We want to sell a proper old-style men's town bicycle: upright, black, with mudguards, a luggage rack and a headlamp. The buyers are commuters and shopkeepers who ride a few flat kilometres over cobbles every day and leave the bicycle outside all year. They want one gear, somewhere between 5 and 6.5 m per turn of the cranks, feet that can rest downhill, and a seat that takes the sting out of cobbles. The handlebar has to stay bare, with no levers or cables on it, and the bicycle must still brake in the rain. Plan on a 100 kg rider who will stand on one pedal, plus 25 kg on the rack. Keep the whole thing under 22 kg and the bars under 600 mm wide, because it gets carried into narrow hallways. The saddle should go up and down by at least 60 mm.

The lamp should give three hours before anyone has to attend to it. Dealers like to sell a dynamo and a chain guard afterwards, so leave them somewhere to fix both. They also want to use the spares and bicycle tools they already have: 40-635 tyres, 1/2 x 1/8 in chain, 1.37 in x 24 tpi bracket threads, a 1 in x 24 tpi headset and 9/16 in x 20 tpi pedals.

We'll make 30,000 a year at a middle price: not the cheapest in the shop, but no luxury. We're a metalworking firm with torch brazers, press hands and turners. We can bend tube and flatten its ends, but we can't taper it, so don't count on that.

**Design reasoning**

**What the riding asks for**

The brief gives three static loads: 1,000 N on the saddle, 1,000 N on one pedal and 250 N on the rack. I add three of my own: a kerb that pushes the front axle back with 1,000 N, half the rider's weight, 500 N, on one grip, and 2,000 N on one pedal from a rider who comes down hard.

**1. A frame that torch brazers can repeat 30,000 times**

The frame is a diamond of S355 tube: 25.4 mm top tube, 28.6 mm down and seat tubes, walls 1.2 mm and 1.6 mm in the seat tube. The joints are cast steel lugs.

The alternative is to mitre the tubes and build a brass fillet round each joint. That saves the castings, but the tube then meets its neighbour only on the edge of its wall, about 103 mm² on a 28.6 x 1.2 tube, and the rest depends on each brazer's hand. A lug socket laps the tube by 20 mm, which gives π x 28.6 x 20 = 1,800 mm² of braze, and it locates the tube. Lugs win.

Brazing distorts bores, so the bracket threads, head-cup seats and seat-post bore are cut afterwards.

**2. A fork without tapered blades**

Each blade takes 500 N at 363 mm below the crown's mouth, or 181 Nm. A 22 x 2 mm tube has a section modulus of 577 mm³ and sees 315 MPa, against a yield of 355. With a 1.2 mm wall it would see 469 MPa and bend. The blade keeps one diameter, and a cast fork end forms the slim tip.

The steerer must be 25.4 mm outside for the headset and 22.3 mm inside for the stem. Bored through at 22.3 mm it would reach about 570 MPa just above the crown. I keep a 19 mm bore there, which brings it to 337 MPa, and open it to 22.3 mm only from 79 mm above the crown.

The head angle is 68 degrees and the fork offset 60 mm. Trail is (357.5 x cos 68° - 60) / sin 68° = 80 mm, for steady steering at low speed.

**3. Stopping with a bare handlebar**

Rim brakes need levers, and a lever off the bar takes a hand from the steering at every stop. A fixed sprocket needs nothing, but the feet could never rest: at 40 km/h downhill the cranks would turn at 116 rpm. That leaves a back-pedal brake in the rear hub, which also keeps the friction surfaces out of the rain.

- A three-start screw of 21 mm lead on the driver moves a clutch nut. Pedalling forward wedges it into the hub shell's taper.
- Pedalling back sends it 1.5 mm the other way, until its face teeth meet a wedge that cannot turn.
- The wedge and a fixed cone, both at 13 degrees, spread a slit bronze sleeve against the 38 mm drum.
- The teeth need 0.6 mm more to mesh fully and a new sleeve another 1.3 mm, so the brake bites after (1.5 + 0.6 + 1.3) / 21 x 360 x 18/46 = 23 degrees of crank.
- A key, an arm and a strap carry the torque to the chain stay.

**4. One gear**

46 and 18 teeth on a 715 mm wheel give 46/18 x π x 0.715 = 5.74 m a turn. The cranks are 170 mm. With the bracket 292 mm up, a level pedal clears the ground by 106 mm.

The pedal axle's neck is 12.6 mm thick. 1,000 N at 54 mm gives 275 MPa nominal, so the neck has a 1.5 mm fillet and is case hardened.

The chainwheel is a 3 mm disc with five round 38 mm holes. Slim crossed struts would save about 0.2 kg, but they would probably start to yield at their corners from about 1,100 N on the pedal. A rider who comes down hard may put 2,000 N there, and the chain then pulls with 2,000 x 170 / 93 = 3,660 N. The webs between the holes are 32.5 mm wide at their narrowest. If a web right under the pull took it all, it would be worst off where it is 33 mm wide, 47.5 mm inside the chain: 3,660 x 47.5 / (3 x 33² / 6) = 319 MPa, against a yield of 355. In fact the five share it.

**5. A seat for cobbles**

A padded shell on plain rails has almost no travel. I hang 5 mm leather between a nose piece and a rear plate, over two coils of 5 mm wire with four turns on a 36 mm mean diameter. Each coil gives 33 N/mm, so 1,000 N over the pair sinks about 15 mm. A nut at the nose takes up stretch in the leather.

The post is 192 mm long, with 125 mm of it in the frame. It can drop 25 mm and rise 62 mm with 63 mm still held.

**6. A handlebar that passes its own lug**

The bar is 22.2 x 1.6 mm tube, swept back and 506 mm wide over the grips. 500 N on one grip bends it by 108 Nm at the edge of its sleeve, and twists it by about 57 Nm because the hand sits 115 mm further back. Together that is about 240 MPa, against a yield of 355. A close-fitting stem eye could not pass the bends, so the eye is 25.7 mm wide and two half sleeves fill the gap.

**7. Light now, a dynamo later**

A dynamo from the start would go dark at every junction. The lamp has a 0.3 W LED and two LR1 cells of about 1.3 Wh together, which is about 4 hours. A second switch position takes current from an outside terminal. A clip with an eye on the left fork blade is meant for the dynamo, and three clips on the frame take a chain guard. The dynamo's eye lies 277 mm from the axle and the tyre is widest at 338 mm, so the roller must reach 61 mm further out. With the eye at 187 mm it would have to reach 150 mm, and a short dynamo would need a longer bracket. The clip is a band on the straight part of the blade, so a dealer can slide it to suit his dynamo.

**8. Left out all year**

The frame and rack are enamelled and the bright steel is chromed. Rims and mudguards are aluminium; spokes and mudguard stays are stainless. Seat stays, blades and bracket shell have drain holes.

**Making**

- Lugs, bracket shell, crown, frame ends and stem lug: investment cast, with bores on straight cores.
- Stays, blades and bar: bent from tube of one section.
- Races, cones, hub shells and spindle: turned from 16MnCr5, case hardened, tracks ground.
- Cranks: drop forged C45, then drilled, reamed and tapped.
- Chainwheel, sprocket and flat brackets: blanked. Clips: formed from strip.
- Rims and mudguards: rolled from extruded sections.
- Saddle rails, strut and coils: bent soft, then hardened.
- Shared pieces: one rim for both wheels, one cone for front hub and pedals, one lockring for bracket and sprocket.
- Bought: tyres, tubes, chain, ball retainers, nipples, cotters, bulb, switch, cells and fasteners.

**Assembly**

1. Braze frame and fork, weld the rack, finish-cut the bores, enamel.
2. Press in the head cups; fit fork and headset.
3. Fit bracket bearings, spindle, cranks and cotters.
4. Bolt on the rack and rear mudguard.
5. Build the rear wheel round its hub; fit wheel, chain and brake strap.
6. Fit the front mudguard and wheel, then the pedals.
7. Thread the stem lug over the bar, push in the half sleeves and braze before plating. Fit bar, lamp, post and saddle.

**Check against the brief**

The model does not yet include the front brake called for below.

- 5 to 6.5 m a turn: met, 5.74 m.
- Feet rest downhill: met, the clutch lets the wheel run on when the pedals stop.
- Bare handlebar: met, it carries only its grips.
- Brakes in the rain: not met yet. The rear brake has to be tested: I estimate 150 N at the tyre from 300 N on the pedal. With 145 kg rolling that is 1.0 m/s², or 15 m from 20 km/h. It is the only brake, and it is lost if the chain comes off. This is the design's main weakness. Before release a second brake must go into the front hub, with its lever on the top tube so that the bar stays bare. Its load on the fork blade has to be worked out, stopping with one hand on the bar has to be tried on cobbles, and its weight comes out of the 2.3 kg to spare.
- 100 kg on one pedal: to be tested. The pedal's fillet should see about 450 MPa, and about 900 MPa when a rider comes down hard with 2,000 N, so it has to be tested at that load too. The chainwheel should hold 2,000 N on the pedal without yielding, and has to be tested under repeated load. The left pedal bends the 16 mm spindle by 95 Nm at its bearing and twists it by 170 Nm: about 435 MPa, and 870 at 2,000 N. Its core yields at about 600, so unless the hard case is shown to carry the rest, it needs a stronger steel.
- 100 kg on the saddle: to be tested. I estimate 490 MPa in the rails and 620 in the strut. Closing the clamp may put 975 MPa into the rails' nose loops, against a yield of about 1,300; what the rider adds there must still be worked out.
- Softer on cobbles: about 15 mm of give; to be ridden.
- Frame and fork on daily cobbles: not shown. Under my kerb load the steerer is only 5% below its yield of 355 MPa, so its 19 mm bore must be narrowed and fatigue worked out.
- 25 kg on the rack: to be tested. With the whole load over one 8 mm cross bar, 125 N at 43 mm from each side gives 107 MPa, against 235; the legs and the tongue must be worked out before release.
- Under 22 kg: met as drawn, about 19.7 kg; open until the front brake is drawn and weighed.
- Bars under 600 mm: met, 506 mm.
- Saddle range of 60 mm: met, 87 mm.
- Lamp for three hours: not shown. About 4 hours holds for warm cells, and frost shortens it; to be timed with real cells in frost, with larger cells if it falls short.
- Chain guard: met, with three clips.
- Dynamo: to be tested. It has an eye and a terminal, and the roller must reach 338 - 277 = 61 mm beyond the eye. For a shorter or longer dynamo the clip can slide 61 mm up the blade, which brings the eye level with the widest part of the tyre, or 120 mm down. The fit has to be tried with the dynamos that dealers sell. A 6 V, 3 W dynamo that feeds only 0.3 W can exceed the bulb's 9 V, so the lamp needs a voltage limiter, which isn't in the model yet.
- Dealers' spares and tools: met on the tyre, the chain and all three threads, and on spanners: 15 mm for pedals, 36 for the fixed cup, 32 and 40 for the headset. The headset's pressed seats are 30.0 mm in the head tube and 26.5 mm on the fork, and headsets with the same thread differ there, so a spare one must be checked for both fits.
- Outdoors all year: not met yet, and to be tested. The lamp is drained and the hub's lips shield the grease, but neither is sealed. Leather soaks and sags in rain, so the saddle needs a waterproof cover, which isn't drawn.
- No tapered tube: met, stays and blades keep one section, but for the seat stays' flattened tops.
- Middle price: not costed; castings, forgings and labour have to be priced.
- 30,000 a year: not shown; brazing and assembly hours have to be set against the shop's capacity.

design.py (build123d, millimetres) builds the pieces and their assembly, and ends with product, the parts list, where each made piece names the folder of its shop programs. Its other words: bodies: what moves as one, the first standing still; joins: how the copies of a body hold; joints: a tree, each at 0 in the pose drawn; stops: copies that meet at the end of a range; couples: gears, screws, belts and cables; rolls: how it runs on the floor; cables: drawn only; order: each copy with the way it comes from, and how far; show: about six seconds of the product at work; stands: false if it is held, hung or bolted down; along: threaded on before the wire is fixed; bends: pressed aside as the other moves; carries: the load of its use; yearly: how many are made in a year; spec: the ratings, loads, sizes and flows of such a product. Part 1 of 3:

FILE: design.py
"""Men's roadster bicycle: lugged steel frame, coaster hub, sprung saddle, mudguards, rack and headlamp."""

from collections import namedtuple
from math import asin, atan2, cos, degrees, pi, radians, sin, sqrt, tan

from build123d import *


# Wheels
WHEEL_R, BEAD_R, RIM_R, RIM_BED = 357.5, 317.5, 305, 2.8  # ISO 5775, 40-635
TREAD_BLOCKS, VALVE_HOLE, TAPE_R = 120, 8.2, 311.8
SPOKES, SPOKE_D, REAR_SPOKE, FRONT_SPOKE, SPOKE_NECK, SPOKE_ELBOW, SPOKE_LEAD = 36, 2, 298, 302, 2, 2, 60  # crossed three times
SPOKE_THREAD, SPOKE_PITCH, SPOKE_THREAD_L, SPOKE_SINK = 2.3, 0.454, 14, 3.2  # DIN 79012 FG 2.3, 56 tpi; the countersink in the flange
SPOKE_HEAD, SPOKE_HOLE, NIPPLE_HOLE, NIPPLE_HEAD = (3.8, 1.3), 2.5, 5.4, 3.5
FLANGE_T, FRONT_FLANGE, REAR_FLANGE = 2.5, (20, 28), (29, 27)  # radius of the holes, distance from the middle
FRONT_HALF, REAR_HALF, FRONT_AXLE, REAR_AXLE = 45, 55, 130, 156  # hub spacing 90 and 110
REAR_VALVE, FRONT_VALVE = 147, 36

# Ball rings: radius of the ring, radius of the track, balls
Ring = namedtuple("Ring", "r track balls")
HEAD_RING, BRACKET_RING, SHELL_RING = Ring(17.5, 2, 16), Ring(11.2, 3.2, 9), Ring(20, 2.4, 22)
DRIVER_RING, SMALL_RING = Ring(10, 3.2, 9), Ring(8.5, 2.4, 7)
BRACKET_BALLS, FRONT_BALLS, DRIVER_BALLS, SHELL_BALLS, PEDAL_BALLS = 26, 34, 43, (-33, 31), (12, 94)  # along their axes
HEAD_BALLS, CONE_L, REAR_CONE_L, CONE_FLATS = 7, 7, 8.5, 2.5  # head tube's end to its balls; a cone's balls to its back; its spanner flats
Keyway = namedtuple("Keyway", "d width depth start washer_d washer_t")
HEAD_KEYWAY, PEDAL_KEYWAY = Keyway(25.4, 3, 0.9, 561, 33, 1.5), Keyway(8, 2, 1, 98, 15, 1)  # for the tab washers under the locknuts
Teeth = namedtuple("Teeth", "count inner outer mesh")  # face teeth

# Drive
PITCH, WHEEL_TEETH, SPROCKET_TEETH, RUN_LINKS, TOOTH_T, CHAINLINE = 12.7, 46, 18, 40, 3, 43  # chain 1/2 x 1/8 in
CRANK_L, CRANK_Y, CRANK_EYE, CRANK_POSE, PEDAL_POSE = 170, 62, 6.5, -112, (-35, 5)
SPINDLE_D, SPINDLE_FLAT, COTTER_D, COTTER_AT, COTTER_SLOPE = 16, 5.6, 9.5, 9, 3
SPIGOT_R, SPLINES, SPLINE_D, SPIGOT_TOP = 13.5, 12, 4, CHAINLINE + TOOTH_T / 2 - CRANK_Y
BSC, BSC_PITCH, PEDAL_THREAD, PEDAL_SINK = 34.8, 1.058, 14.29, 15.6  # 1.37 in x 24 tpi; 9/16 in x 20 tpi
SCREW_LEAD, SCREW_STARTS, SCREW_GROOVE, SCREW_R, SCREW_ROOT, BRAKE_TRAVEL = 21, 3, 3.6, 9.5, 8, 1.5
LUGS, LUG_AT, LUG_R, NOTCH_AT, ARM_R, ARM_AF, STRAP_AT = 3, 18.4, 3, 23.5, 15, 16, 80
DRIVE_TAPER, SHELL_TAPER, DRUM = [(16, 15), (14.5, 25)], [(16.15, 14), (14.35, 26)], [(19, -30.6), (19, 13.5)]  # radius and place
BRAKE_ANGLE, TAPER_R, WEDGE_R, CONE_FOOT, CONE_NOSE, WEDGE_NOSE = 13, (15.5, 17.6), 17.2, -29.5, -8.5, -3.5  # the tapers that spread the brake sleeve
SLEEVE_T, SLEEVE_PLAY, SLEEVE_MOUTH, KEY, KEY_AT, KEY_TOP = 3, 0.15, 17.1, (8, 7, 20), -20, 18.2  # DIN 6885 A
HUB_TEETH, WEDGE_CREST, CLUTCH_CREST, TEETH_HIGH, CLUTCH_PHASE = Teeth(24, 9.9, 12.4, 0.9), 5.5, 6.7, 1.5, -0.5
DRAG_WIRE, DRAG_R, DRAG_Z, TANG_R = 1, 12.2, 10.5, 15.3
BLOCK_AT, BLOCK_FROM, BLOCK_L, TREAD, PEDAL_PLATE_T, BARREL_R = 27, 15, 75, 16, 2, 12.5

# Frame
DROP, SEAT_ANGLE, HEAD_ANGLE, WHEELBASE, RAKE, STEER_POSE, TOP_Z = 65, 68.5, 68, 1163, 60, -27, 813
TOP_D, MAIN_D, HEAD_D, POST_D, TUBE_WALL, LUG_WALL = 25.4, 28.6, 32, 25.4, 1.2, 2  # walls
GAP, BRAZE = 0.05, 0.15  # a side, in cut slots and in cast sockets
HEAD_FROM, HEAD_TO, DOWN_AT, FLOOR, SOCKET_L = 411, 549, 442, 26, 46  # along the steering axis; a socket's floor and mouth
SHELL_HALF, SEAT_ABOVE, BINDER, STAY_PAD = 34, 16, (-20, 3), (-14, 17)
SLIT, SLIT_L, LUG_SAW_D, LUG_SAW_AT, LUG_SAW_RUN = 2, 30, 50, -38, 20
STAY_H, STAY_W, STAY_Y, STAY_FROM, STAY_BEND, SEAT_STAY_D = 25, 15, 24, 38, 225, 16
DOME_FROM, PLUG_L, VENT_D, SHELL_DRAIN = 24, 12, 3, 4  # the ends plug the stays and blades, and each tube drains
SEAT_WALL, POST_BORE, POST_BORE_L = 1.6, 25.5, 150  # bored for the post after brazing
END_T, END_SLOT, FORK_END_T, RACK_EYE, BRIDGE_AT, BRIDGE_T, CHAIN_BRIDGE_D = 5, -40, 4, (-10, 30), 410, 3, 12
CROWN_FROM, CROWN_TO, BLADE_D, BLADE_KNEE, BLADE_SHORT, CROWN_EAR = 378, 396, 22, 92, 55, 13.5
STEERER_D, STEERER_TO, RACE_SEAT, CUP_SEAT, CUP_DEPTH = 25.4, 578, 26.5, 30, 12  # 1 in x 24 tpi headset
STEERER_BORE, STEM_BORE, STEM_BORE_FROM, BLADE_WALL = 19, 22.3, 475, 2  # butted at the crown, and reamed for the stem above

# Handlebar and lamp, in the fork's frame
BAR_D, STEM_FROM, STEM_TO, BAR_AT, GRIP_L, GRIP_BORE = 22.2, 500, 667, (26, 655), 100, 20.6
EYE_D, EYE_L, BAR_SLEEVE_L, BAR_SLEEVE_T = 25.4, 26, 44, 1.5  # the stem's eye is wide and short enough to pass the bar's bends
BAR_RISE, BAR_END = (-28, 238, 44), (-163, 238, 59)
LAMP_CLIP_AT, LAMP_PIVOT, LAMP_AT, LAMP_R, LAMP_T = (24, 630), (90, 570), (139, 600), 35, 0.6
LAMP_SCREW_Z, DRAIN_Z, SWITCH_AT, SWITCH_TILT = -4, -13, (-31.2, -41), 16
TERMINAL_AT, TERMINAL_TILT, TERMINAL_D = (28.2, -50), 21, 6  # for the lead of a dynamo
CELLS_Z, CELL_X, CELL_HOLDER_H = -57, 6.4, 9.6  # the lamp runs on two cells

# Saddle, from its clamp bolt
POST_FROM, POST_TO, CLAMP_AT, CLAMP_BOLT = 450, 642, 625, 33  # along the seat tube
TILT_TEETH, CLAMP_EAR = Teeth(40, 8, 12.5, 0.5), 4  # they hold the saddle's tilt
RAIL_D, RAIL_Y, RAIL_APART, RAIL_NOSE, RAIL_TAIL, COIL_AT, NOSE_AT = 7, 21, 8.6, 26, -14, (-127, 55), 68  # the rails clear the post clamp's band with its ears drawn shut
COIL_WIRE, COIL_R, COIL_TURNS, COIL_EYE = 5, 18, 4, 5.7
CANTLE_Z, CANTLE_T, STRUT_AT, TENSION_Z, NOSE_WALL, NOSE_HALF = 68.5, 4, (-133, 23), 55, 95, 12.5
LEATHER_T, TOP_TIP, NOSE_RIVET, TOP_RIVETS = 5, 102, 78, [(-128, -68), (-135, -40), (-136, 0), (-135, 40), (-128, 68)]
TOP_ROWS = [(-159, 46, 52, 38, 0.9), (-157, 57, 65, 42, 0.9), (-152, 69, 74, 46, 0.9), (-142, 81, 78, 48, 0.9), (-128, 90, 78, 51, 0.9), (-111, 92, 77, 49, 0.85),
            (-92, 87, 74, 40, 0.7), (-74, 77, 72, 30, 0.55), (-56, 64, 70, 20, 0.45), (-39, 52, 69, 13, 0.4), (-19, 42, 69, 13, 0.4), (1, 34, 70, 18, 0.4),
            (24, 28, 72, 25, 0.5), (46, 24, 74, 32, 0.6), (63, 22, 75, 37, 0.65), (78, 21.5, 76, 41, 0.65), (95, 21.5, 74, 46, 0.6), (108, 21.5, 68, 49, 0.55)]  # place, half width, top, foot, how flat the crown is
TOP_SKIRT = [(-200, 62), (-116, 56, 60), (-31, 12, 30), (160, 72)]

# Mudguards, rack and clips
GUARD_R, GUARD_T, REAR_GUARD, FRONT_GUARD, GUARD_TIP_SLANT = 378, 1.2, (-14.5, 183.5), (89, 207), 55
REAR_STAY_AT, FRONT_STAY_AT, REFLECTOR_AT, WIRE_D, WIRE_R, WIRE_BESIDE = 156, 186, 167, 4, 374, 4.2
RACK_D, RACK_FOOT, RACK_Z, RACK_SLOPE, RACK_SPLAY, RACK_BARS, DECK_Y, LEG_T = 8, (-8, 472), 758, 5.5, 3.2, (-102, 108), 42, 5
SEAT_CLIP_AT, DOWN_CLIP_AT, DYNAMO_CLIP_AT, GUARD_BRACKET_AT, BAND_TIGHT = 145, 100, 260, 203, 0.1


def polar(r, angle):
    return r * cos(radians(angle)), r * sin(radians(angle))


def route(points, radii, closed=False):
    """Straights through the points, joined by arcs of one radius, or of one for each point."""
    points = [Vector(p) for p in points]
    radii = radii if isinstance(radii, list) else [radii] * len(points)
    corners = []
    for i, (p, r) in enumerate(zip(points, radii)):
        if r and (closed or 0 < i < len(points) - 1):
            a, b = (points[i - 1] - p).normalized(), (points[(i + 1) % len(points)] - p).normalized()
            half = radians(a.get_angle(b)) / 2
            corners.append([p + a * (r / tan(half)), p + (a + b).normalized() * (r / sin(half) - r), p + b * (r / tan(half))])
        else:
            corners.append([p])
    edges = []
    for here, there in zip(corners, corners[1:] + corners[:closed]):
        edges += [Edge.make_line(here[-1], there[0])] if (there[0] - here[-1]).length > 1e-5 else []
        edges += [Edge.make_three_point_arc(*there)] if there[1:] else []
    return Wire(edges)


def outline(*corners):
    """A face from corners (x, y) or (x, y, radius)."""
    return Face(route([c[:2] for c in corners], [sum(c[2:]) for c in corners], True))


def both(*half):
    """Corners, followed by their mirror images across the x axis."""
    return [*half, *((c[0], -c[1], *c[2:]) for c in half[::-1])]


def beside(t, *corners):
    """The corners of a line that runs t to the left of the given one."""
    points = [Vector(c[:2]) for c in corners]
    ways = [(b - a).normalized() for a, b in zip(points, points[1:])]
    moved = []
    for p, c, a, b in zip(points, corners, ways[:1] + ways, ways + ways[-1:]):
        q = p + Vector(0, 0, t).cross(a + b) / (1 + a.dot(b))
        moved.append((q.X, q.Y, c[2] - (t if a.cross(b).Z > 0 else -t) if any(c[2:]) else 0))
    return moved


def band(t, *corners):
    """The corners of a wall t thick."""
    return [*corners, *beside(t, *corners)[::-1]]


def turned(*corners, arc=360):
    with BuildPart() as body:
        with BuildSketch(Plane.XZ):
            add(outline(*corners))
        revolve(axis=Axis.Z, revolution_arc=arc)
    return body.part


def plate(t, corners, *holes):
    """A flat piece with holes (x, y, diameter)."""
    with BuildPart() as flat:
        with BuildSketch():
            add(outline(*corners))
            for x, y, d in holes:
                with Locations((x, y)):
                    Circle(d / 2, mode=Mode.SUBTRACT)
        extrude(amount=t, dir=(0, 0, 1))
    return flat.part


def tube(d, wall, start, end):
    return turned((d / 2 - wall, start), (d / 2, start), (d / 2, end), (d / 2 - wall, end))


def rod(d, start, end):
    return tube(d, d / 2, start, end)


def bent(path, d, wall=0, coiled=False):
    with BuildPart() as wire:
        with BuildSketch(Plane(path @ 0, z_dir=path % 0)):
            Circle(d / 2)
            if wall:
                Circle(d / 2 - wall, mode=Mode.SUBTRACT)
        sweep(path=path, is_frenet=coiled)
    return wire.part


def cut(blank, *tools):
    with BuildPart() as piece:
        add(blank)
        add(tools, mode=Mode.SUBTRACT)
    return piece.part


def slab(x, y, z):
    """A box between pairs of coordinates."""
    return Solid.make_box(x[1] - x[0], y[1] - y[0], z[1] - z[0], Plane((x[0], y[0], z[0])))


def flats(across, *z):
    return [slab((-30, 30), y, z) for y in ((across / 2, 30), (-30, -across / 2))]


def notches(r, d, *z, count=LUGS):
    return [Pos(*polar(r, 60 + k * 360 / count)) * rod(d, *z) for k in range(count)]


def v_grooves(teeth, face):
    """Face teeth, sunk into the face. The grooves deepen outward, so that two sets mesh over their whole flanks."""
    ramp, middle, deep = pi / teeth.count / 2, (teeth.inner + teeth.outer) / 2, teeth.mesh + 0.6
    with BuildPart() as groove:
        with BuildSketch(Plane.XY.offset(deep)):
            SlotCenterToCenter(teeth.outer - teeth.inner, 2 * deep)
        extrude(amount=0.02 - deep, taper=45)
    floor = Pos(middle, 0, -teeth.mesh / 2 - ramp * middle) * Rot(0, degrees(ramp), 0)
    return [face * Rot(0, 0, k * 360 / teeth.count) * floor * groove.part for k in range(teeth.count)]


def slot_bar(width, start, end, floor, top):
    """What an end mill sweeps on the side x > 0, between two places on the z axis."""
    with BuildPart() as bar:
        with BuildSketch(Plane.YZ.offset(floor)):
            with Locations((0, (start + end) / 2)):
                SlotCenterToCenter(end - start, width, rotation=90)
        extrude(amount=top - floor)
    return bar.part


def keyway(key):
    return slot_bar(key.width, key.start, key.start + 30, key.d / 2 - key.depth, key.d)


def tab_washer(key):
    with BuildPart() as tabbed:
        with BuildSketch():
            Circle(key.washer_d / 2)
            Circle(key.d / 2 + 0.1, mode=Mode.SUBTRACT)
            with Locations((key.d / 2 - key.depth + 0.1, 0)):
                Rectangle(key.depth + 1, key.width - 0.2, align=(Align.MIN, Align.CENTER))
        extrude(amount=key.washer_t)
    return tabbed.part


def track(ring, side, z):
    """The rounded corner in which balls run: side 1 in a cup, -1 on a cone."""
    return ring.r + side * ring.track, z, ring.track


Strip = namedtuple("Strip", "t width corners holes")  # inner face, clockwise; holes: (diameter, axis)


def u_strip(t, width, r, length, hole, at):
    return Strip(t, width, both((length, -r), (-r, -r, r)), [(hole, Axis((at, 0, 0), (0, 1, 0)))])


def ring_strip(t, width, d, gap, hole, at, longer=0, ear=2):
    """A band round a tube, with two ears; longer stretches it round an oval one. A thin band is a little small, and its screw draws it tight."""
    r = d / 2 + (-BAND_TIGHT if t < 1 else GAP / 2)
    half = [(at + hole + ear, -gap / 2), (r * sqrt(2) - gap / 2, -gap / 2, 2 * t), (r * (sqrt(2) - 1), -r, r), (-r - longer, -r, r)]
    return Strip(t, width, both(*half), [(hole, Axis((at, 0, 0), (0, 1, 0)))])


def folded(strip):
    with BuildPart() as piece:
        with BuildSketch():
            add(outline(*band(strip.t, *strip.corners)))
        extrude(amount=strip.width / 2, both=True)
        for d, axis in strip.holes:
            with Locations(axis.location):
                Cylinder(d / 2, 80, mode=Mode.SUBTRACT)
    return piece.part


# Places. Wheels, cranks and hubs have z toward the rider's right.
SIDE, FLIP, ALONG_X = Rot(90, 0, 0), Rot(180, 0, 0), Rot(0, 90, 0)
BOTH = (Pos(), FLIP)


def pins(teeth, steps, middle):
    return [polar(PITCH / 2 / sin(pi / teeth), middle + k * 360 / teeth) for k in range(-steps, steps + 1)]


BIG_PINS, SMALL_PINS = pins(WHEEL_TEETH, 12, 0), pins(SPROCKET_TEETH, 4, 180)
CENTRES = sqrt((RUN_LINKS * PITCH) ** 2 - (BIG_PINS[-1][1] - SMALL_PINS[0][1]) ** 2) + SMALL_PINS[0][0] - BIG_PINS[-1][0]
STAY_ANGLE = -degrees(asin(DROP / CENTRES))
REAR = Pos(0, 0, WHEEL_R) * SIDE
STAY = REAR * Rot(0, 0, STAY_ANGLE)
BRACKET = Pos((STAY * Pos(CENTRES, 0)).position)
SEAT = BRACKET * Rot(0, SEAT_ANGLE - 90, 0)
SEAT_L = (TOP_Z - WHEEL_R + DROP) / sin(radians(SEAT_ANGLE))
SEAT_LUG = SEAT * Pos(0, 0, SEAT_L)
STEERED = Rot(0, HEAD_ANGLE - 90, 0) * Rot(0, 0, STEER_POSE)
CAMBER = (STEERED * Pos(0, 1)).position.Z
FORK_Z = WHEEL_R - (WHEEL_R - 19.4) * (1 - sqrt(1 - CAMBER**2)) - (STEERED * Pos(RAKE, 0)).position.Z
HEAD = Pos(WHEELBASE - RAKE * sin(radians(HEAD_ANGLE)), 0, FORK_Z) * Rot(0, HEAD_ANGLE - 90, 0)
FORK = HEAD * Rot(0, 0, STEER_POSE)
FRONT = FORK * Pos(RAKE, 0) * Rot(0, 90 - HEAD_ANGLE, 0) * SIDE
TOP_AT = (TOP_Z - FORK_Z) / sin(radians(HEAD_ANGLE))
TOP_L = ((HEAD * Pos(0, 0, TOP_AT)).position - SEAT_LUG.position).length
DOWN_RUN = (HEAD * Pos(0, 0, DOWN_AT)).position - BRACKET.position
DOWN_ANGLE = degrees(atan2(DOWN_RUN.Z, DOWN_RUN.X))
DOWN = BRACKET * Rot(0, 90 - DOWN_ANGLE, 0)
SEAT_STAY_RUN = (SEAT_LUG * Pos(0, 0, STAY_PAD[0])).position - REAR.position
SEAT_STAY_ANGLE = degrees(atan2(SEAT_STAY_RUN.Z, SEAT_STAY_RUN.X))
SEAT_STAY = REAR * Rot(0, 0, SEAT_STAY_ANGLE) * ALONG_X  # z up the stays, x across
END_Y = REAR_HALF + END_T / 2
BLADE_Y = FRONT_HALF + FORK_END_T / 2
BLADE_ANGLE = degrees(atan2(BLADE_KNEE, -RAKE))
BLADE_TIP = Pos(RAKE, 0) * SIDE * Rot(0, 0, BLADE_ANGLE)  # x up the blade
SADDLE = Pos((SEAT * Pos(CLAMP_BOLT, 0, CLAMP_AT)).position)
LAMP = FORK * Pos(LAMP_AT[0], 0, LAMP_AT[1]) * Rot(0, 180 - HEAD_ANGLE, 0)  # z along the beam, x down
SWITCH = Pos(SWITCH_AT[0], 0, SWITCH_AT[1]) * Rot(0, -90 - SWITCH_TILT, 0)
TERMINAL = Rot(0, 0, -10) * Pos(TERMINAL_AT[0], 0, TERMINAL_AT[1]) * Rot(0, 90 + TERMINAL_TILT, 0)
FOOT = (LAMP.inverse() * FORK * Pos(LAMP_PIVOT[0], 0, LAMP_PIVOT[1])).position
RACK = Pos(0, 0, RACK_Z) * Rot(0, RACK_SLOPE, 0)


# Frame

def make_top_tube():
    return tube(TOP_D, TUBE_WALL, FLOOR, TOP_L - FLOOR)


def make_down_tube():
    return tube(MAIN_D, TUBE_WALL, FLOOR, DOWN_RUN.length - FLOOR)


def make_seat_tube():
    top = SEAT_L + SEAT_ABOVE
    return cut(tube(MAIN_D, SEAT_WALL, FLOOR, top), rod(POST_BORE, top - POST_BORE_L, top), slab((-20, 20), (-SLIT / 2, SLIT / 2), (top - SLIT_L, top)))


def make_head_tube():
    r, seat = HEAD_D / 2, CUP_SEAT / 2
    return turned((seat, HEAD_FROM), (r, HEAD_FROM), (r, HEAD_TO), (seat, HEAD_TO), (seat, HEAD_TO - CUP_DEPTH),
                  (r - 1.5, HEAD_TO - CUP_DEPTH), (r - 1.5, HEAD_FROM + CUP_DEPTH), (seat, HEAD_FROM + CUP_DEPTH))


def socket_core(d, vent, end=SOCKET_L):
    return turned((0, 0), (vent / 2, 0), (vent / 2, FLOOR), (d / 2 + BRAZE, FLOOR), (d / 2 + BRAZE, end), (0, end))


def lug(main, start, end, branch, angle, *bosses):
    """A sleeve round the main tube, with a socket that leans by angle toward +x."""
    with BuildPart() as casting:
        add([rod(main + 2 * LUG_WALL, start, end), Rot(0, angle, 0) * rod(branch + 2 * LUG_WALL, 0, SOCKET_L), *bosses])
        add([rod(main + 2 * BRAZE, start, end), Rot(0, angle, 0) * socket_core(branch, branch - 4)], mode=Mode.SUBTRACT)
    return casting.part


UPPER_SOCKET, LOWER_SOCKET, SEAT_SOCKET = -HEAD_ANGLE, -HEAD_ANGLE - DOWN_ANGLE, 180 - SEAT_ANGLE


def make_upper_lug():
    return lug(HEAD_D, -22, HEAD_TO - TOP_AT, TOP_D, UPPER_SOCKET)


def make_lower_lug():
    return lug(HEAD_D, HEAD_FROM - DOWN_AT, 22, MAIN_D, LOWER_SOCKET)


def seat_lug_casting():
    ears, pads = Pos(BINDER[0], 0, BINDER[1]) * SIDE, Pos(0, 0, STAY_PAD[0]) * SIDE
    casting = lug(MAIN_D, -38, SEAT_ABOVE, TOP_D, SEAT_SOCKET, ears * rod(16, -11, 11), pads * rod(16, -STAY_PAD[1], STAY_PAD[1]))
    return cut(casting, ears * rod(8.4, -12, 12))

def make_seat_lug():
    with BuildPart() as piece:
        add(seat_lug_casting())
        with BuildSketch(Plane.XZ):
            with Locations((LUG_SAW_AT, SEAT_ABOVE)):
                SlotCenterToCenter(2 * LUG_SAW_RUN, LUG_SAW_D, rotation=90)
        extrude(amount=SLIT / 2, both=True, mode=Mode.SUBTRACT)
    return piece.part


SHELL_SOCKETS = [Rot(0, 0, 180 - SEAT_ANGLE) * ALONG_X, Rot(0, 0, DOWN_ANGLE) * ALONG_X]
STAY_SOCKETS = [Rot(0, 0, 180 + STAY_ANGLE) * Pos(0, 0, y) * ALONG_X for y in (-STAY_Y, STAY_Y)]
SHELL_BOTTOM = Rot(90, 0, 0) * Pos(0, 0, 20.5)


def oval(grow, start, end):
    with BuildPart() as bar:
        with BuildSketch(Plane.XY.offset(start)):
            SlotOverall(STAY_H + 2 * grow, STAY_W + 2 * grow, rotation=90)
        extrude(amount=end - start)
    return bar.part


def stay_core(end=40):
    """A chain stay's socket, which opens into the shell."""
    return oval(BRAZE, 22, end) + oval(-3, 5, 22)

def shell_casting(bore=33):
    with BuildPart() as shell:
        Cylinder(20.5, 2 * SHELL_HALF)
        add([at * rod(MAIN_D + 2 * LUG_WALL, 0, SOCKET_L) for at in SHELL_SOCKETS])
        add([at * oval(LUG_WALL, 0, 40) for at in STAY_SOCKETS])
        add([at * socket_core(MAIN_D, 16) for at in SHELL_SOCKETS], mode=Mode.SUBTRACT)
        add([at * stay_core() for at in STAY_SOCKETS], mode=Mode.SUBTRACT)
        Cylinder(bore / 2, 2 * SHELL_HALF, mode=Mode.SUBTRACT)
    return shell.part


def make_bracket_shell():
    return cut(shell_casting(33.75), SHELL_BOTTOM * rod(SHELL_DRAIN, -6, 1), *(side * rod(BSC, 21, SHELL_HALF) for side in BOTH))


CHAIN_STAY_PATH = route([(END_Y, 0, STAY_FROM), (END_Y, 0, STAY_BEND), (STAY_Y, 0, CENTRES - 50), (STAY_Y, 0, CENTRES - 22)], 100)
STAY_SPLAY = degrees(atan2(END_Y - STAY_Y, CENTRES - 50 - STAY_BEND))


def make_chain_stay():
    with BuildPart() as stay:
        with BuildSketch(Plane((END_Y, 0, STAY_FROM))):
            SlotOverall(STAY_H, STAY_W, rotation=90)
            offset(amount=-TUBE_WALL, mode=Mode.SUBTRACT)
        sweep(path=CHAIN_STAY_PATH)
    return stay.part


SEAT_STAY_VENT = Pos(END_Y - SEAT_STAY_D / 2, 0, STAY_FROM + PLUG_L + VENT_D) * Rot(0, -90, 0)
FLAT_L, FLAT_Y, SEAT_STAY_TOP, SEAT_STAY_KNEES = 20, STAY_PAD[1] + TUBE_WALL, SEAT_STAY_RUN.length + 10, [(END_Y, 0, 75), (34, 0, 430)]
FLAT_W = pi * (SEAT_STAY_D - TUBE_WALL) / 2 + TUBE_WALL


def seat_stay_path(top=SEAT_STAY_TOP):
    return route([(END_Y, 0, STAY_FROM), *SEAT_STAY_KNEES, (FLAT_Y, 0, 490), (FLAT_Y, 0, top)], 50)


def make_seat_stay():
    """Its top is pressed flat and rounded, and lies on the seat lug."""
    flat = SEAT_STAY_TOP - FLAT_L
    neck = flat - 1.2 * SEAT_STAY_D
    with BuildPart() as stay:
        with BuildSketch(Plane((FLAT_Y, 0, flat))):
            SlotOverall(FLAT_W, 2 * TUBE_WALL, rotation=90)
        extrude(amount=FLAT_L)
        with BuildSketch(Plane.YZ):
            with Locations((0, SEAT_STAY_TOP - FLAT_W / 2)):
                Rectangle(2 * FLAT_W, FLAT_W, align=(Align.CENTER, Align.MIN))
                Circle(FLAT_W / 2 + GAP, mode=Mode.SUBTRACT)
        extrude(amount=END_Y, both=True, mode=Mode.SUBTRACT)
        for less, mode in ((0, Mode.ADD), (2 * TUBE_WALL - 0.1, Mode.SUBTRACT)):
            with BuildSketch(Plane((FLAT_Y, 0, flat))):
                SlotOverall(FLAT_W - less, 2 * TUBE_WALL - less, rotation=90)
            with BuildSketch(Plane((FLAT_Y, 0, neck))):
                SlotOverall(SEAT_STAY_D - less + 0.1, SEAT_STAY_D - less - 0.2, rotation=90)
            loft(mode=mode)
        add(bent(seat_stay_path(neck), SEAT_STAY_D, TUBE_WALL))
        add(SEAT_STAY_VENT * rod(VENT_D, -3, 1), mode=Mode.SUBTRACT)
    return stay.part


def make_rear_end():
    def at(angle, x, y, r):
        return *tuple(Vector(x, y).rotate(Axis.Z, angle))[:2], r

    tip, low, high, plug = STAY_FROM - 2, STAY_ANGLE, SEAT_STAY_ANGLE, SEAT_STAY_D / 2 - TUBE_WALL - BRAZE
    slot = [at(END_SLOT, 9, -5.1, 2.5), at(END_SLOT, -12, -5.1, 5.1), at(END_SLOT, -12, 5.1, 5.1), at(END_SLOT, 26, 5.1, 3)]
    tongues = [at(low, tip, -10.5, 1), at(low, tip, 10.5, 1), at(low, 24, 13, 6), at(high, tip, -5.5, 1), at(high, tip, 5.5, 1), at(high, 30, 8.5, 3)]
    chain_side, seat_side = (Rot(0, 0, angle) * Pos(0, 0, END_T / 2) * ALONG_X for angle in (low, high))
    with BuildPart() as end:
        for x, across, thick in ((DOME_FROM, 14, END_T - 1), (STAY_FROM, STAY_H, STAY_W)):
            with BuildSketch(Plane(chain_side).offset(x)):
                SlotOverall(across, thick, rotation=90)
        loft()
        add(chain_side * oval(-TUBE_WALL - BRAZE, STAY_FROM, STAY_FROM + PLUG_L))
        add(seat_side * turned((0, DOME_FROM - 4), (2, DOME_FROM - 4), (SEAT_STAY_D / 2, STAY_FROM), (plug, STAY_FROM), (plug, STAY_FROM + PLUG_L), (0, STAY_FROM + PLUG_L)))
        add(plate(END_T, [at(END_SLOT, 9, -15, 4), *slot, *tongues, (-8, 44, 10), (-26.5, 34, 10), at(END_SLOT, -22, -15, 14)], (*RACK_EYE, 6.4)))
    return end.part


CHAIN_BRIDGE_AT = GUARD_R + CHAIN_BRIDGE_D / 2
CHAIN_BRIDGE_HALF = END_Y - (CHAIN_BRIDGE_AT - STAY_BEND) * tan(radians(STAY_SPLAY)) - STAY_W / 2 / cos(radians(STAY_SPLAY))


def make_chain_bridge():
    with BuildPart() as bridge:
        add(tube(CHAIN_BRIDGE_D, 1.5, -40, 40))
        for way in (-1, 1):
            split(bisect_by=Plane((0, 0, way * CHAIN_BRIDGE_HALF), z_dir=(-tan(radians(STAY_SPLAY)), 0, -way)))
        add(ALONG_X * rod(5.5, -10, 10), mode=Mode.SUBTRACT)
    return bridge.part


def make_seat_bridge():
    (low, _, start), (high, _, end) = SEAT_STAY_KNEES
    y = low + (high - low) * (BRIDGE_AT + BRIDGE_T - start) / (end - start)
    return plate(BRIDGE_T, [(x * (y - 3), z * 11, 2) for x, z in ((1, 1), (-1, 1), (-1, -1), (1, -1))], (0, 0, 5.5),
                 (y, 0, SEAT_STAY_D + 0.05), (-y, 0, SEAT_STAY_D + 0.05))


# Fork and headset

def steerer_blank():
    bore = STEERER_BORE / 2
    return turned((bore, CROWN_FROM), (RACE_SEAT / 2, CROWN_FROM), (RACE_SEAT / 2, CROWN_TO + 8), (STEERER_D / 2, CROWN_TO + 20),
                  (STEERER_D / 2, STEERER_TO), (bore, STEERER_TO))


def make_steerer():
    r = STEM_BORE / 2
    return cut(steerer_blank(), turned((0, STEM_BORE_FROM - 0.6 * r), (r, STEM_BORE_FROM), (r, STEERER_TO), (0, STEERER_TO)), keyway(HEAD_KEYWAY))


CROWN_SCREW = Pos(RAKE, 0) * Rot(0, -CROWN_EAR, 0) * Pos(0, 0, GUARD_R)
BLADE_TOP = CROWN_TO - 9


def crown_casting():
    with BuildPart() as crown:
        with BuildSketch(Plane.XY.offset(CROWN_FROM)):
            SlotCenterToCenter(2 * BLADE_Y, BLADE_D + 6)
        extrude(amount=BLADE_TOP + 3 - CROWN_FROM)
        fillet(crown.edges().group_by(Axis.Z)[-1], 2)
        add(rod(33, CROWN_FROM, CROWN_TO))
        add([Pos(y, 0) * rod(BLADE_D + 6, BLADE_TOP - 24, CROWN_FROM) for y in (-BLADE_Y, BLADE_Y)])
        add([Pos(y, 0) * rod(BLADE_D + 2 * BRAZE, 300, BLADE_TOP) for y in (-BLADE_Y, BLADE_Y)], mode=Mode.SUBTRACT)
        add(Rot(0, 0, 90) * CROWN_SCREW * slab((-7, 16), (-7, 7), (0, 4)) & slab((-7, 7), (-50, -14), (0, CROWN_TO)))
        add(slab((-7, 7), (-18.5, -14), (CROWN_FROM - 4, CROWN_FROM + 4)))
        add(rod(RACE_SEAT + 2 * BRAZE, 360, CROWN_TO), mode=Mode.SUBTRACT)
    return crown.part.rotate(Axis.Z, -90)


def make_crown():
    return cut(crown_casting(), CROWN_SCREW * rod(5.5, -1, 5))


BLADE_PATH = route([(0, 0, BLADE_TOP), (0, 0, BLADE_KNEE), (BLADE_TIP * Pos(BLADE_SHORT, 0)).position], 130)
BLADE_VENT = BLADE_TIP * Pos(BLADE_SHORT + PLUG_L + VENT_D, BLADE_D / 2) * Rot(-90, 0, 0)


def make_fork_blade():
    # One diameter instead of a swaged taper; the fork end forms the slim tip
    return cut(bent(BLADE_PATH, BLADE_D, BLADE_WALL), BLADE_VENT * rod(VENT_D, -4, 1))


TIP_AXIS = Pos(0, 0, FORK_END_T / 2) * ALONG_X


def fork_end_core(end=BLADE_SHORT + PLUG_L):
    return TIP_AXIS * turned((0, 38), (5, 38, 3), (6, BLADE_SHORT), (6, end), (0, end))


def make_fork_end():
    plug, end = BLADE_D / 2 - BLADE_WALL - BRAZE, BLADE_SHORT + PLUG_L
    with BuildPart() as fork_end:
        add(plate(FORK_END_T, both((24, 5), (6, 12, 12), (-10, 12, 4), (-10, 4.1, 2), (4.1, 4.1, 4.1))))
        add(TIP_AXIS * turned((0, 11), (1.5, 11), (6.5, 19, 10), (BLADE_D / 2, BLADE_SHORT), (plug, BLADE_SHORT), (plug, end), (0, end)))
        add(fork_end_core(), mode=Mode.SUBTRACT)
    return fork_end.part


def make_head_cup():
    """Its face on the head tube is z = 0."""
    ring, seat = HEAD_RING, CUP_SEAT / 2 + 0.03
    floor, rim = HEAD_BALLS - ring.track, HEAD_BALLS + 1.5
    return turned((13.5, -9), (seat - 0.5, -9), (seat, -8), (seat, 0), (18.5, 0), (22, 3.5), (22, rim), (ring.r + ring.track, rim), track(ring, 1, floor), (13.5, floor))


def make_crown_race():
    ring, bore, balls = HEAD_RING, RACE_SEAT / 2 - 0.03, HEAD_FROM - HEAD_BALLS - CROWN_TO
    return turned((bore, 0), (17, 0), (20, 3), (20, balls - ring.track), track(ring, -1, balls - ring.track), (ring.r - ring.track, balls + 1), (bore, balls + 1))


RACE_L, RACE_AF, RACE_FLATS, LOCKNUT_AF = 10, 40, 3.5, 32


def make_screwed_race():
    """Its balls lie at z = 0."""
    ring, bore = HEAD_RING, STEERER_D / 2
    return cut(turned((bore, -1), (ring.r - ring.track, -1), track(ring, -1, ring.track), (22, ring.track), (22, 6), (17, RACE_L), (bore, RACE_L)),
               *flats(RACE_AF, RACE_FLATS, RACE_L))


def make_head_washer():
    return tab_washer(HEAD_KEYWAY)


def make_head_locknut():
    with BuildPart() as locknut:
        with BuildSketch():
            RegularPolygon(LOCKNUT_AF / 2, 6, major_radius=False)
        extrude(amount=12)
        add(turned((STEERER_D / 2, 0), (20, 0), (20, 8), (15.5, 8), (14.5, 12), (STEERER_D / 2, 12)), mode=Mode.INTERSECT)
    return locknut.part


def make_ball_ring(ring):
    with BuildPart() as balls:
        add(tube(2 * ring.r + 1.2, 1.2, -0.3, 0.3))
        with PolarLocations(ring.r, ring.balls):
            Sphere(ring.track - 0.02, rotation=(0, 0, 90))
    return balls.part


# Handlebar

def make_stem():
    return cut(tube(BAR_D, 2, STEM_FROM, STEM_TO), slab((-20, 20), (-SLIT / 2, SLIT / 2), (STEM_FROM, STEM_FROM + SLIT_L)))


def expander_blank(bore):
    """Wide end up; its nib runs in the stem's slit."""
    return turned((bore / 2, -12), (7.6, -12), (10.6, 12), (10.6, 13), (bore / 2, 13)) + slab((7, 10.3), (0.1 - SLIT / 2, SLIT / 2 - 0.1), (-12, 13))


def make_expander():
    return expander_blank(8)


STEM_LUG = (STEM_TO - 27, STEM_TO + 6)


def make_stem_lug():
    barrel = Pos(BAR_AT[0], 0, BAR_AT[1]) * SIDE
    with BuildPart() as casting:
        add(turned((0, STEM_LUG[0]), (13.5, STEM_LUG[0]), (13.5, STEM_LUG[1], 3), (0, STEM_LUG[1])))
        add(barrel * turned(*both((0, EYE_L / 2), (EYE_D / 2 + LUG_WALL, EYE_L / 2), (EYE_D / 2 + 3, 7))))
        add(barrel * slab((-BAR_AT[0], 0), (-10, 10), (-9, 9)))
        add([rod(BAR_D + 2 * BRAZE, 600, STEM_TO), rod(8.4, 600, 700), barrel * rod(EYE_D + 2 * BRAZE, -30, 30)], mode=Mode.SUBTRACT)
    return casting.part


def half_shell(r, angle, leg):
    """The corners of an arc of twice that angle, with a short straight at each end."""
    x, y, _ = Vector(r, -leg).rotate(Axis.Z, -angle)
    return [(x, -y), (r / cos(radians(angle)), 0, r), (x, y)]


BAR_SLEEVE = Strip(BAR_SLEEVE_T, BAR_SLEEVE_L, half_shell(EYE_D / 2 - BAR_SLEEVE_T, 78, 1.6), [])  # two of them fill the eye round the bar
BAR_HALF = [(0, 65, 0), BAR_RISE, BAR_END]
BAR_PATH = route([(x, -y, z) for x, y, z in BAR_HALF[::-1]] + BAR_HALF, 45)


def make_handlebar():
    return bent(BAR_PATH, BAR_D, 1.6)


def make_grip():
    """The bar's end is z = 0. Its bore is drawn as moulded: the bar stretches it."""
    bore = GRIP_BORE / 2
    return turned((0, -4), (14.5, -4, 2.5), (14.5, 4, 2), (13, 7, 3), (15.5, 55, 400), (13, GRIP_L - 4), (bore, GRIP_L - 4), (bore, 0), (0, 0))


# Headlamp

LAMP_CLIP = ring_strip(1.5, 14, BAR_D, 5, 5.5, LAMP_CLIP_AT[0])  # the ears close by 1 on the arm, which draws the band tight
LAMP_SHELL = [(LAMP_R, -0.1), (LAMP_R, -45, 100), (8, -84, 14), (0, -84)]
LENS_R = LAMP_R + 0.1
REFLECTOR = [(LENS_R, 0), (30.5, 0, 1.5), (24.8, -8.5, 60), (13.5, -18.8, 28), (8, -21, 2), (0, -21)]  # a paraboloid, its focus in the bulb
REFLECTOR_T, HOLDER_D, SWITCH_D, FOOT_W, FOOT_Y = 0.5, 12, 7.2, 14, (2.5, 5.5)
LAMP_SCREWS = [Pos(0, 0, LAMP_SCREW_Z) * side * SIDE for side in (Pos(), Rot(0, 0, 180))]
DRAIN = Pos(0, 0, DRAIN_Z) * ALONG_X  # the lamp isn't sealed: rain runs out here


def make_lamp_arm():
    spine = [(LAMP_CLIP_AT[0] - 2, LAMP_CLIP_AT[1] + 6), (LAMP_CLIP_AT[0] + 7, LAMP_CLIP_AT[1] - 19, 40), (66, LAMP_PIVOT[1], 35), (LAMP_PIVOT[0] + 7, LAMP_PIVOT[1])]
    edge = [(x, y, r or 5) for x, y, r in beside(6.7, *spine) + beside(-6.7, *spine)[::-1]]
    return plate(4, edge, (*LAMP_CLIP_AT, 5.3), (*LAMP_PIVOT, 5.3))


def make_lamp_foot():
    # Inside the shell it runs back to the cell plate
    half, back = FOOT_W / 2, CELLS_Z - FOOT.Z
    corners = [(8, half, 6), (-19, half, 5), (-31, -5, 5), (-31, back, 1), (-24, back, 1), (-18.5, -half, 2), (8, -half, 6)]
    return plate(FOOT_Y[1] - FOOT_Y[0], corners, (0, 0, 5.5))


def make_lamp_shell():
    slot = slab((20, 40), (FOOT_Y[0] - BRAZE, FOOT_Y[1] + BRAZE), (FOOT.Z - FOOT_W / 2 - BRAZE, FOOT.Z + FOOT_W / 2 + BRAZE))
    return cut(turned(*band(-LAMP_T, *LAMP_SHELL)), slot, SWITCH * rod(SWITCH_D, -5, 5), TERMINAL * rod(TERMINAL_D, -5, 5),
               *(at * rod(3.2, 30, 40) for at in (*LAMP_SCREWS, DRAIN)))


def lamp_rim_casting():
    with BuildPart() as rim:
        add(turned((LAMP_R + 0.4, -9), (37, -9), (37.3, 3), (36.6, 26), (35.2, 26), (34.1, 5), (32, 5), (32, 3), (LAMP_R + 0.25, 3)))
        with BuildSketch(Plane.XZ):  # what is left above is the visor
            add(outline((45, 7), (-8, 7, 25), (-38, 27), (45, 27)))
        extrude(amount=45, both=True, mode=Mode.SUBTRACT)
    return rim.part


def make_lamp_rim():
    return cut(lamp_rim_casting(), *(at * rod(3.2, 30, 40) for at in LAMP_SCREWS))


def make_lamp_reflector():
    return cut(turned(*band(-REFLECTOR_T, *REFLECTOR)), rod(HOLDER_D, -25, -15))


def make_lens():
    return turned((0, 13), (14, 13, 45), (31.5, 4), (31.6, 3), (LENS_R, 3), (LENS_R, REFLECTOR_T), (31, REFLECTOR_T), (30, 2.5), (13.5, 10.8, 44), (0, 10.8))


def make_cell_plate():
    return rod(48, CELLS_Z - 1, CELLS_Z)


def switch_spindle(less=0):
    """A 4 mm D-shaft."""
    return cut(rod(4 - less, -5.95, 9), slab((1.3 - less / 2, 3), (-3, 3), (3.1, 10)))


def make_knob():
    return cut(turned((0, 11), (9.6, 11, 6), (10, 2.5), (10, 1.5), (8.2, 1.5), (7.8, 9.2, 4), (3.7, 9.2), (3.5, 3.3), (0, 3.3)), switch_spindle(0.08))


def make_switch():
    return turned((0, -10), (6.5, -10), (6.5, -1.3), (3.5, -1.3), (3.5, 3), (2.05, 3), (2.05, -6), (0, -6))  # M7 x 0.75 bush


def make_switch_nut():
    with BuildPart() as panel_nut:
        with BuildSketch():
            RegularPolygon(5, 6, major_radius=False)
            Circle(3.5, mode=Mode.SUBTRACT)
        extrude(amount=2)
    return panel_nut.part


def make_bulb_holder():
    r = HOLDER_D / 2 - GAP  # it snaps into the reflector from behind, with its bulb
    return turned((0, -33), (r, -33), (r, -22.5), (7.5, -22.5), (7.5, -21), (r, -21), (r, -20.45), (r + 0.45, -20.45), (r, -17.5), (4.75, -17.5), (4.75, -30), (0, -30))


def make_terminal():
    r = TERMINAL_D / 2 - GAP
    return turned((0, -4), (r, -4), (r + 0.45, -0.85), (r, -0.85), (r, 0), (4, 0), (4, 2), (2, 2), (2, 3), (4, 3), (4, 6.5), (1.5, 6.5), (1.5, 9), (0, 9))


CELLS = [Pos(x, 0, 7) * SIDE for x in (-CELL_X, CELL_X)]


def make_cell_holder():
    return cut(slab((-13.2, 13.2), (-17.8, 17.8), (0, CELL_HOLDER_H)), *(at * rod(11.9, -15, 15) for at in CELLS))


def make_bulb():
    return turned((0, -30), (4.75, -30), (4.75, -17.5), (5.7, -17.5), (5.7, -6, 5.5), (0, -6))


# Bottom bracket, cranks and chain

def make_spindle():
    ring, r = BRACKET_RING, SPINDLE_D / 2 - 0.02
    collar = BRACKET_BALLS - ring.track
    body = turned(*both((0, 73), (r - 0.6, 73), (r, 72.4), (r, 31), (ring.r - ring.track, 30), track(ring, -1, collar), (11.6, collar), (11.6, 18), (9, 18)))
    return cut(body, *(turn * slab((-9, -SPINDLE_FLAT), (-9, 9), (CRANK_Y - 5, CRANK_Y + 5)) for turn in (Pos(), Rot(0, 180, 0))))


def bracket_cup(*outside):
    ring, floor = BRACKET_RING, BRACKET_BALLS + BRACKET_RING.track
    return turned((8.3, floor), track(ring, 1, floor), (ring.r + ring.track, 23.5), (BSC / 2, 23.5), *outside, (8.3, outside[-1][1]))


FIXED_CUP_AF, CUP_FACE, CUP_PINS = 36, 39, 13


def make_fixed_cup():
    return cut(bracket_cup((BSC / 2, 31.5), (16.6, 31.5), (16.6, SHELL_HALF), (21, SHELL_HALF), (21, 37.5)), *flats(FIXED_CUP_AF, SHELL_HALF, 38))


def make_adjusting_cup():
    return cut(bracket_cup((BSC / 2, CUP_FACE)), *(Pos(0, y) * rod(3, CUP_FACE - 3, CUP_FACE) for y in (-CUP_PINS, CUP_PINS)))


def make_lockring():
    return cut(tube(45, 22.5 - BSC / 2, 0, 4), *notches(NOTCH_AT, 2 * LUG_R, 0, 4))

def crank_forging(depth):
    with BuildPart() as crank:
        for x, w, t in ((0, 12.5, 7), (CRANK_L, 8.5, 6)):
            with BuildSketch(Plane.YZ.offset(x)):
                add(outline((w, 0), (w - 0.8, t, 3), (0.8 - w, t, 3), (-w, 0), (0.8 - w, -t, 3), (w - 0.8, -t, 3)))
        loft(ruled=True)
        add(turned((0, depth), (17 + depth * 0.09, depth, 2), (17, 0), (16, 10, 3), (0, 10)))
        add(Pos(CRANK_L, 0) * turned((0, -CRANK_EYE), (12.3, -CRANK_EYE, 1.6), (13, 0), (12.3, CRANK_EYE, 1.6), (0, CRANK_EYE)))
        add(Pos(-COTTER_AT, 0) * SIDE * turned(*both((0, 17.6), (7, 16.8, 1.5))))
    return crank.part

def crank(body):
    r, sink = PEDAL_THREAD / 2, PEDAL_SINK / 2
    tapped = turned((0, -10), (r, -10), (r, CRANK_EYE + r - sink), (sink + 1, CRANK_EYE + 1), (0, CRANK_EYE + 1))
    return cut(body, rod(SPINDLE_D, -30, 30), Pos(CRANK_L, 0) * tapped, Pos(-COTTER_AT, 0) * SIDE * rod(COTTER_D, -30, 30))


def make_left_crank():
    return crank(crank_forging(SPIGOT_TOP))


def spigot(length, grow=0):
    return cut(rod(2 * SPIGOT_R + grow, SPIGOT_TOP - length, SPIGOT_TOP), *notches(SPIGOT_R, SPLINE_D - grow, -30, 0, count=SPLINES))


def right_crank_blank(length=TOOTH_T + 1.4):
    return crank(cut(crank_forging(SPIGOT_TOP - 6), slab((-30, 30), (-30, 30), (-30, SPIGOT_TOP))) + spigot(length))


def make_right_crank():
    # The end of its spigot is swaged over the chainwheel
    return right_crank_blank(TOOTH_T) + tube(28, 14 - SPINDLE_D / 2, SPIGOT_TOP - TOOTH_T - 1, SPIGOT_TOP - TOOTH_T)


def make_cotter():
    wedge = SIDE.inverse() * Pos(COTTER_AT, 0) * Rot(0, 0, COTTER_SLOPE) * slab((-SPINDLE_FLAT, 5), (-25, 14), (-9, 9))
    return cut(turned((0, 21), (COTTER_D / 2, 21, 1), (COTTER_D / 2, -12), (3, -13), (3, -26), (0, -26)), wedge)


def teeth(count, phase):
    r = PITCH / 2 / sin(pi / count)
    gap = [(r + 2.3, -5.6, 0.5), (r - 9.2, 0, 4), (r + 2.3, 5.6, 0.5)]
    return [(*tuple(Vector(x, y).rotate(Axis.Z, phase + k * 360 / count))[:2], round_) for k in range(count) for x, y, round_ in gap]


def make_chainwheel():
    """Five round holes, with wide webs between them."""
    with BuildPart() as wheel:
        with BuildSketch():
            add(outline(*teeth(WHEEL_TEETH, STAY_ANGLE - CRANK_POSE)))
            with PolarLocations(60, 5):
                Circle(19, mode=Mode.SUBTRACT)
        extrude(amount=TOOTH_T, dir=(0, 0, 1))
        add(Pos(0, 0, TOOTH_T - SPIGOT_TOP) * spigot(TOOTH_T, 2 * GAP), mode=Mode.SUBTRACT)
    return wheel.part


def make_chain():
    # Both runs are taut
    big, small = [Vector(x + CENTRES, y) for x, y in BIG_PINS], [Vector(p) for p in SMALL_PINS]
    run = lambda a, b: [a + (b - a) * (k / RUN_LINKS) for k in range(1, RUN_LINKS)]
    joints = big + run(big[-1], small[0]) + small + run(small[-1], big[0])
    links = []
    for inside, d, reach in ((2.6, 3.6, 4.3), (1.65, 7.7, 2)):  # pin link, roller link
        with BuildPart() as link:
            with BuildSketch(Plane.XY.offset(inside), Plane.XY.offset(-inside - 0.9)):
                Rectangle(PITCH, 5.6)
                with GridLocations(PITCH, 0, 2, 1):
                    Circle(4.1)
            extrude(amount=0.9)
            with GridLocations(PITCH, 0, 2, 1):
                Cylinder(d / 2, 2 * reach)
        links.append(link.part)
    with BuildPart() as chain:
        add([Plane((a + b) / 2, x_dir=b - a, z_dir=(0, 0, 1)) * links[k % 2] for k, (a, b) in enumerate(zip(joints, joints[1:] + joints[:1]))], clean=False)
    return chain.part


# Pedals: z = 0 is the crank's face

PEDAL_AF, PEDAL_FLATS, PEDAL_START, PEDAL_END = 15, (2, 7.5), -2 * CRANK_EYE, 106
NECK_R, NECK_L, NECK_RAMP, NECK_FILLET = 6.3, 2.2, 1.8, 1.5  # the thread's relief; the crank is countersunk for its fillet


def pedal_axle_blank():
    """A full shoulder is drawn tight against the crank."""
    ring, r = SMALL_RING, PEDAL_THREAD / 2
    collar = PEDAL_BALLS[0] - ring.track
    return turned((0, PEDAL_START), (r, PEDAL_START), (r, -NECK_L - NECK_RAMP), (NECK_R, -NECK_L), (NECK_R, 0, NECK_FILLET), (10.4, 0), (10.4, collar),
                  track(ring, -1, collar), (ring.r - ring.track, 30), (4, 85), (4, PEDAL_END), (0, PEDAL_END))


def make_pedal_axle():
    return cut(pedal_axle_blank(), *flats(PEDAL_AF, *PEDAL_FLATS), keyway(PEDAL_KEYWAY))


def make_pedal_washer():
    return tab_washer(PEDAL_KEYWAY)


def make_pedal_barrel():
    ring, (near, far), end = SMALL_RING, PEDAL_BALLS, BLOCK_FROM + BLOCK_L
    cup, seat, collar = ring.r + ring.track, BARREL_R, BARREL_R + 1.5
    return turned((cup, 8), (seat, 8), (seat, BLOCK_FROM), (collar, BLOCK_FROM), (collar, 19), (9, 19), (9, end - 5), (collar, end - 5), (collar, end), (seat, end), (seat, 98), (cup, 98),
                  track(ring, 1, far - ring.track), (6.5, far - ring.track), (6.5, near + ring.track), track(ring, 1, near + ring.track))


def make_pedal_plate():
    """It stays below the blocks' tread."""
    edge = both((BLOCK_AT + 10, 9, 7), (0, TREAD, 20), (-BLOCK_AT - 10, 9, 7))
    return plate(PEDAL_PLATE_T, edge, (0, 0, 2 * BARREL_R + 0.1), (-BLOCK_AT, 0, 8.4), (BLOCK_AT, 0, 8.4))


def make_pedal_block():
    with BuildPart() as block:
        with BuildSketch():
            RectangleRounded(22, 2 * TREAD, 3)
            Circle(4.1, mode=Mode.SUBTRACT)
            with GridLocations(7, 2 * TREAD, 2, 2):
                Rectangle(2, 3, mode=Mode.SUBTRACT)
        extrude(amount=BLOCK_L)
        add([slab((-12, 12), y, (z - 1, z + 1)) for y in ((TREAD - 1.5, 20), (-20, 1.5 - TREAD)) for z in (BLOCK_L * k / 6 for k in range(1, 6))], mode=Mode.SUBTRACT)
    return block.part


PEDAL_CAP, CAP_T = [(BARREL_R - 0.04, 92.5), (BARREL_R - 0.04, 107, 4), (0, 107)], 0.8
CAP_NOTCH = (-2, 2), (90, 97)  # two notches let its skirt spring, and take a blade to pry it off


def make_pedal_cap():
    return cut(turned(*band(-CAP_T, *PEDAL_CAP)), slab((-20, 20), *CAP_NOTCH))


# Hubs

def cone(ring, bore, length):
    """Its balls lie at z = 0."""
    lip = ring.r + ring.track - 0.5
    return cut(turned((bore / 2, -1.5), (ring.r - ring.track, -1.5), track(ring, -1, ring.track), (lip, ring.track), (lip, length), (bore / 2, length)),
               *flats(bore + 7, length - CONE_FLATS, length))


def make_small_cone():
    return cone(SMALL_RING, 8, CONE_L)


def make_rear_cone():
    """Its flats stand clear of the driver."""
    return cone(DRIVER_RING, 10, REAR_CONE_L)


def lacing(flange):
    """For each spoke: its hole in a flange, its angle at the rim, and the side on which its elbow lies."""
    for k in range(SPOKES):
        angle, side, lead = (k + 0.5) * 360 / SPOKES, (-1) ** k, (-1) ** (k // 2)
        yield Vector(*polar(flange[0], angle + lead * SPOKE_LEAD), side * flange[1]), angle, side * lead


def spoke_holes(flange):
    """On the flanges' outer faces, z outward."""
    return [Pos(hole) * BOTH[hole.Z < 0] * Pos(0, 0, FLANGE_T / 2) for hole, _, _ in lacing(flange)]


def hub_shell(flange, boss, barrel, left, right, *inside):
    r, near, far = flange[0] + 4, flange[1] - FLANGE_T / 2, flange[1] + FLANGE_T / 2
    body = turned((boss, right), *both((boss, far), (r - 2.2, far), (r, far - 0.6), (r, near), (barrel, near)), (boss, left), *inside)
    hole, sink = SPOKE_HOLE / 2, SPOKE_SINK / 2
    drilled = turned((0, -FLANGE_T - 1), (hole, -FLANGE_T - 1), (hole, hole - sink), (sink + 0.5, 0.5), (0, 0.5))
    return cut(body, *(at * drilled for at in spoke_holes(flange)))


def make_front_hub():
    ring, floor, end = SMALL_RING, FRONT_BALLS - SMALL_RING.track, FRONT_BALLS + 4
    return hub_shell(FRONT_FLANGE, 14, 9, -end, end, *both((ring.r + ring.track, -end), track(ring, 1, -floor), (6, -floor)))


def make_rear_hub():
    """Its bore is the brake drum, and narrows to the driving taper."""
    ring, (left, right) = SHELL_RING, SHELL_BALLS
    cup = ring.r + ring.track
    return hub_shell(REAR_FLANGE, 25.5, 22, left - 4, right + 4, (cup, left - 4), track(ring, 1, left + ring.track), *DRUM, *SHELL_TAPER,
                     (SHELL_TAPER[1][0], right - ring.track), track(ring, 1, right - ring.track), (cup, right + 4))
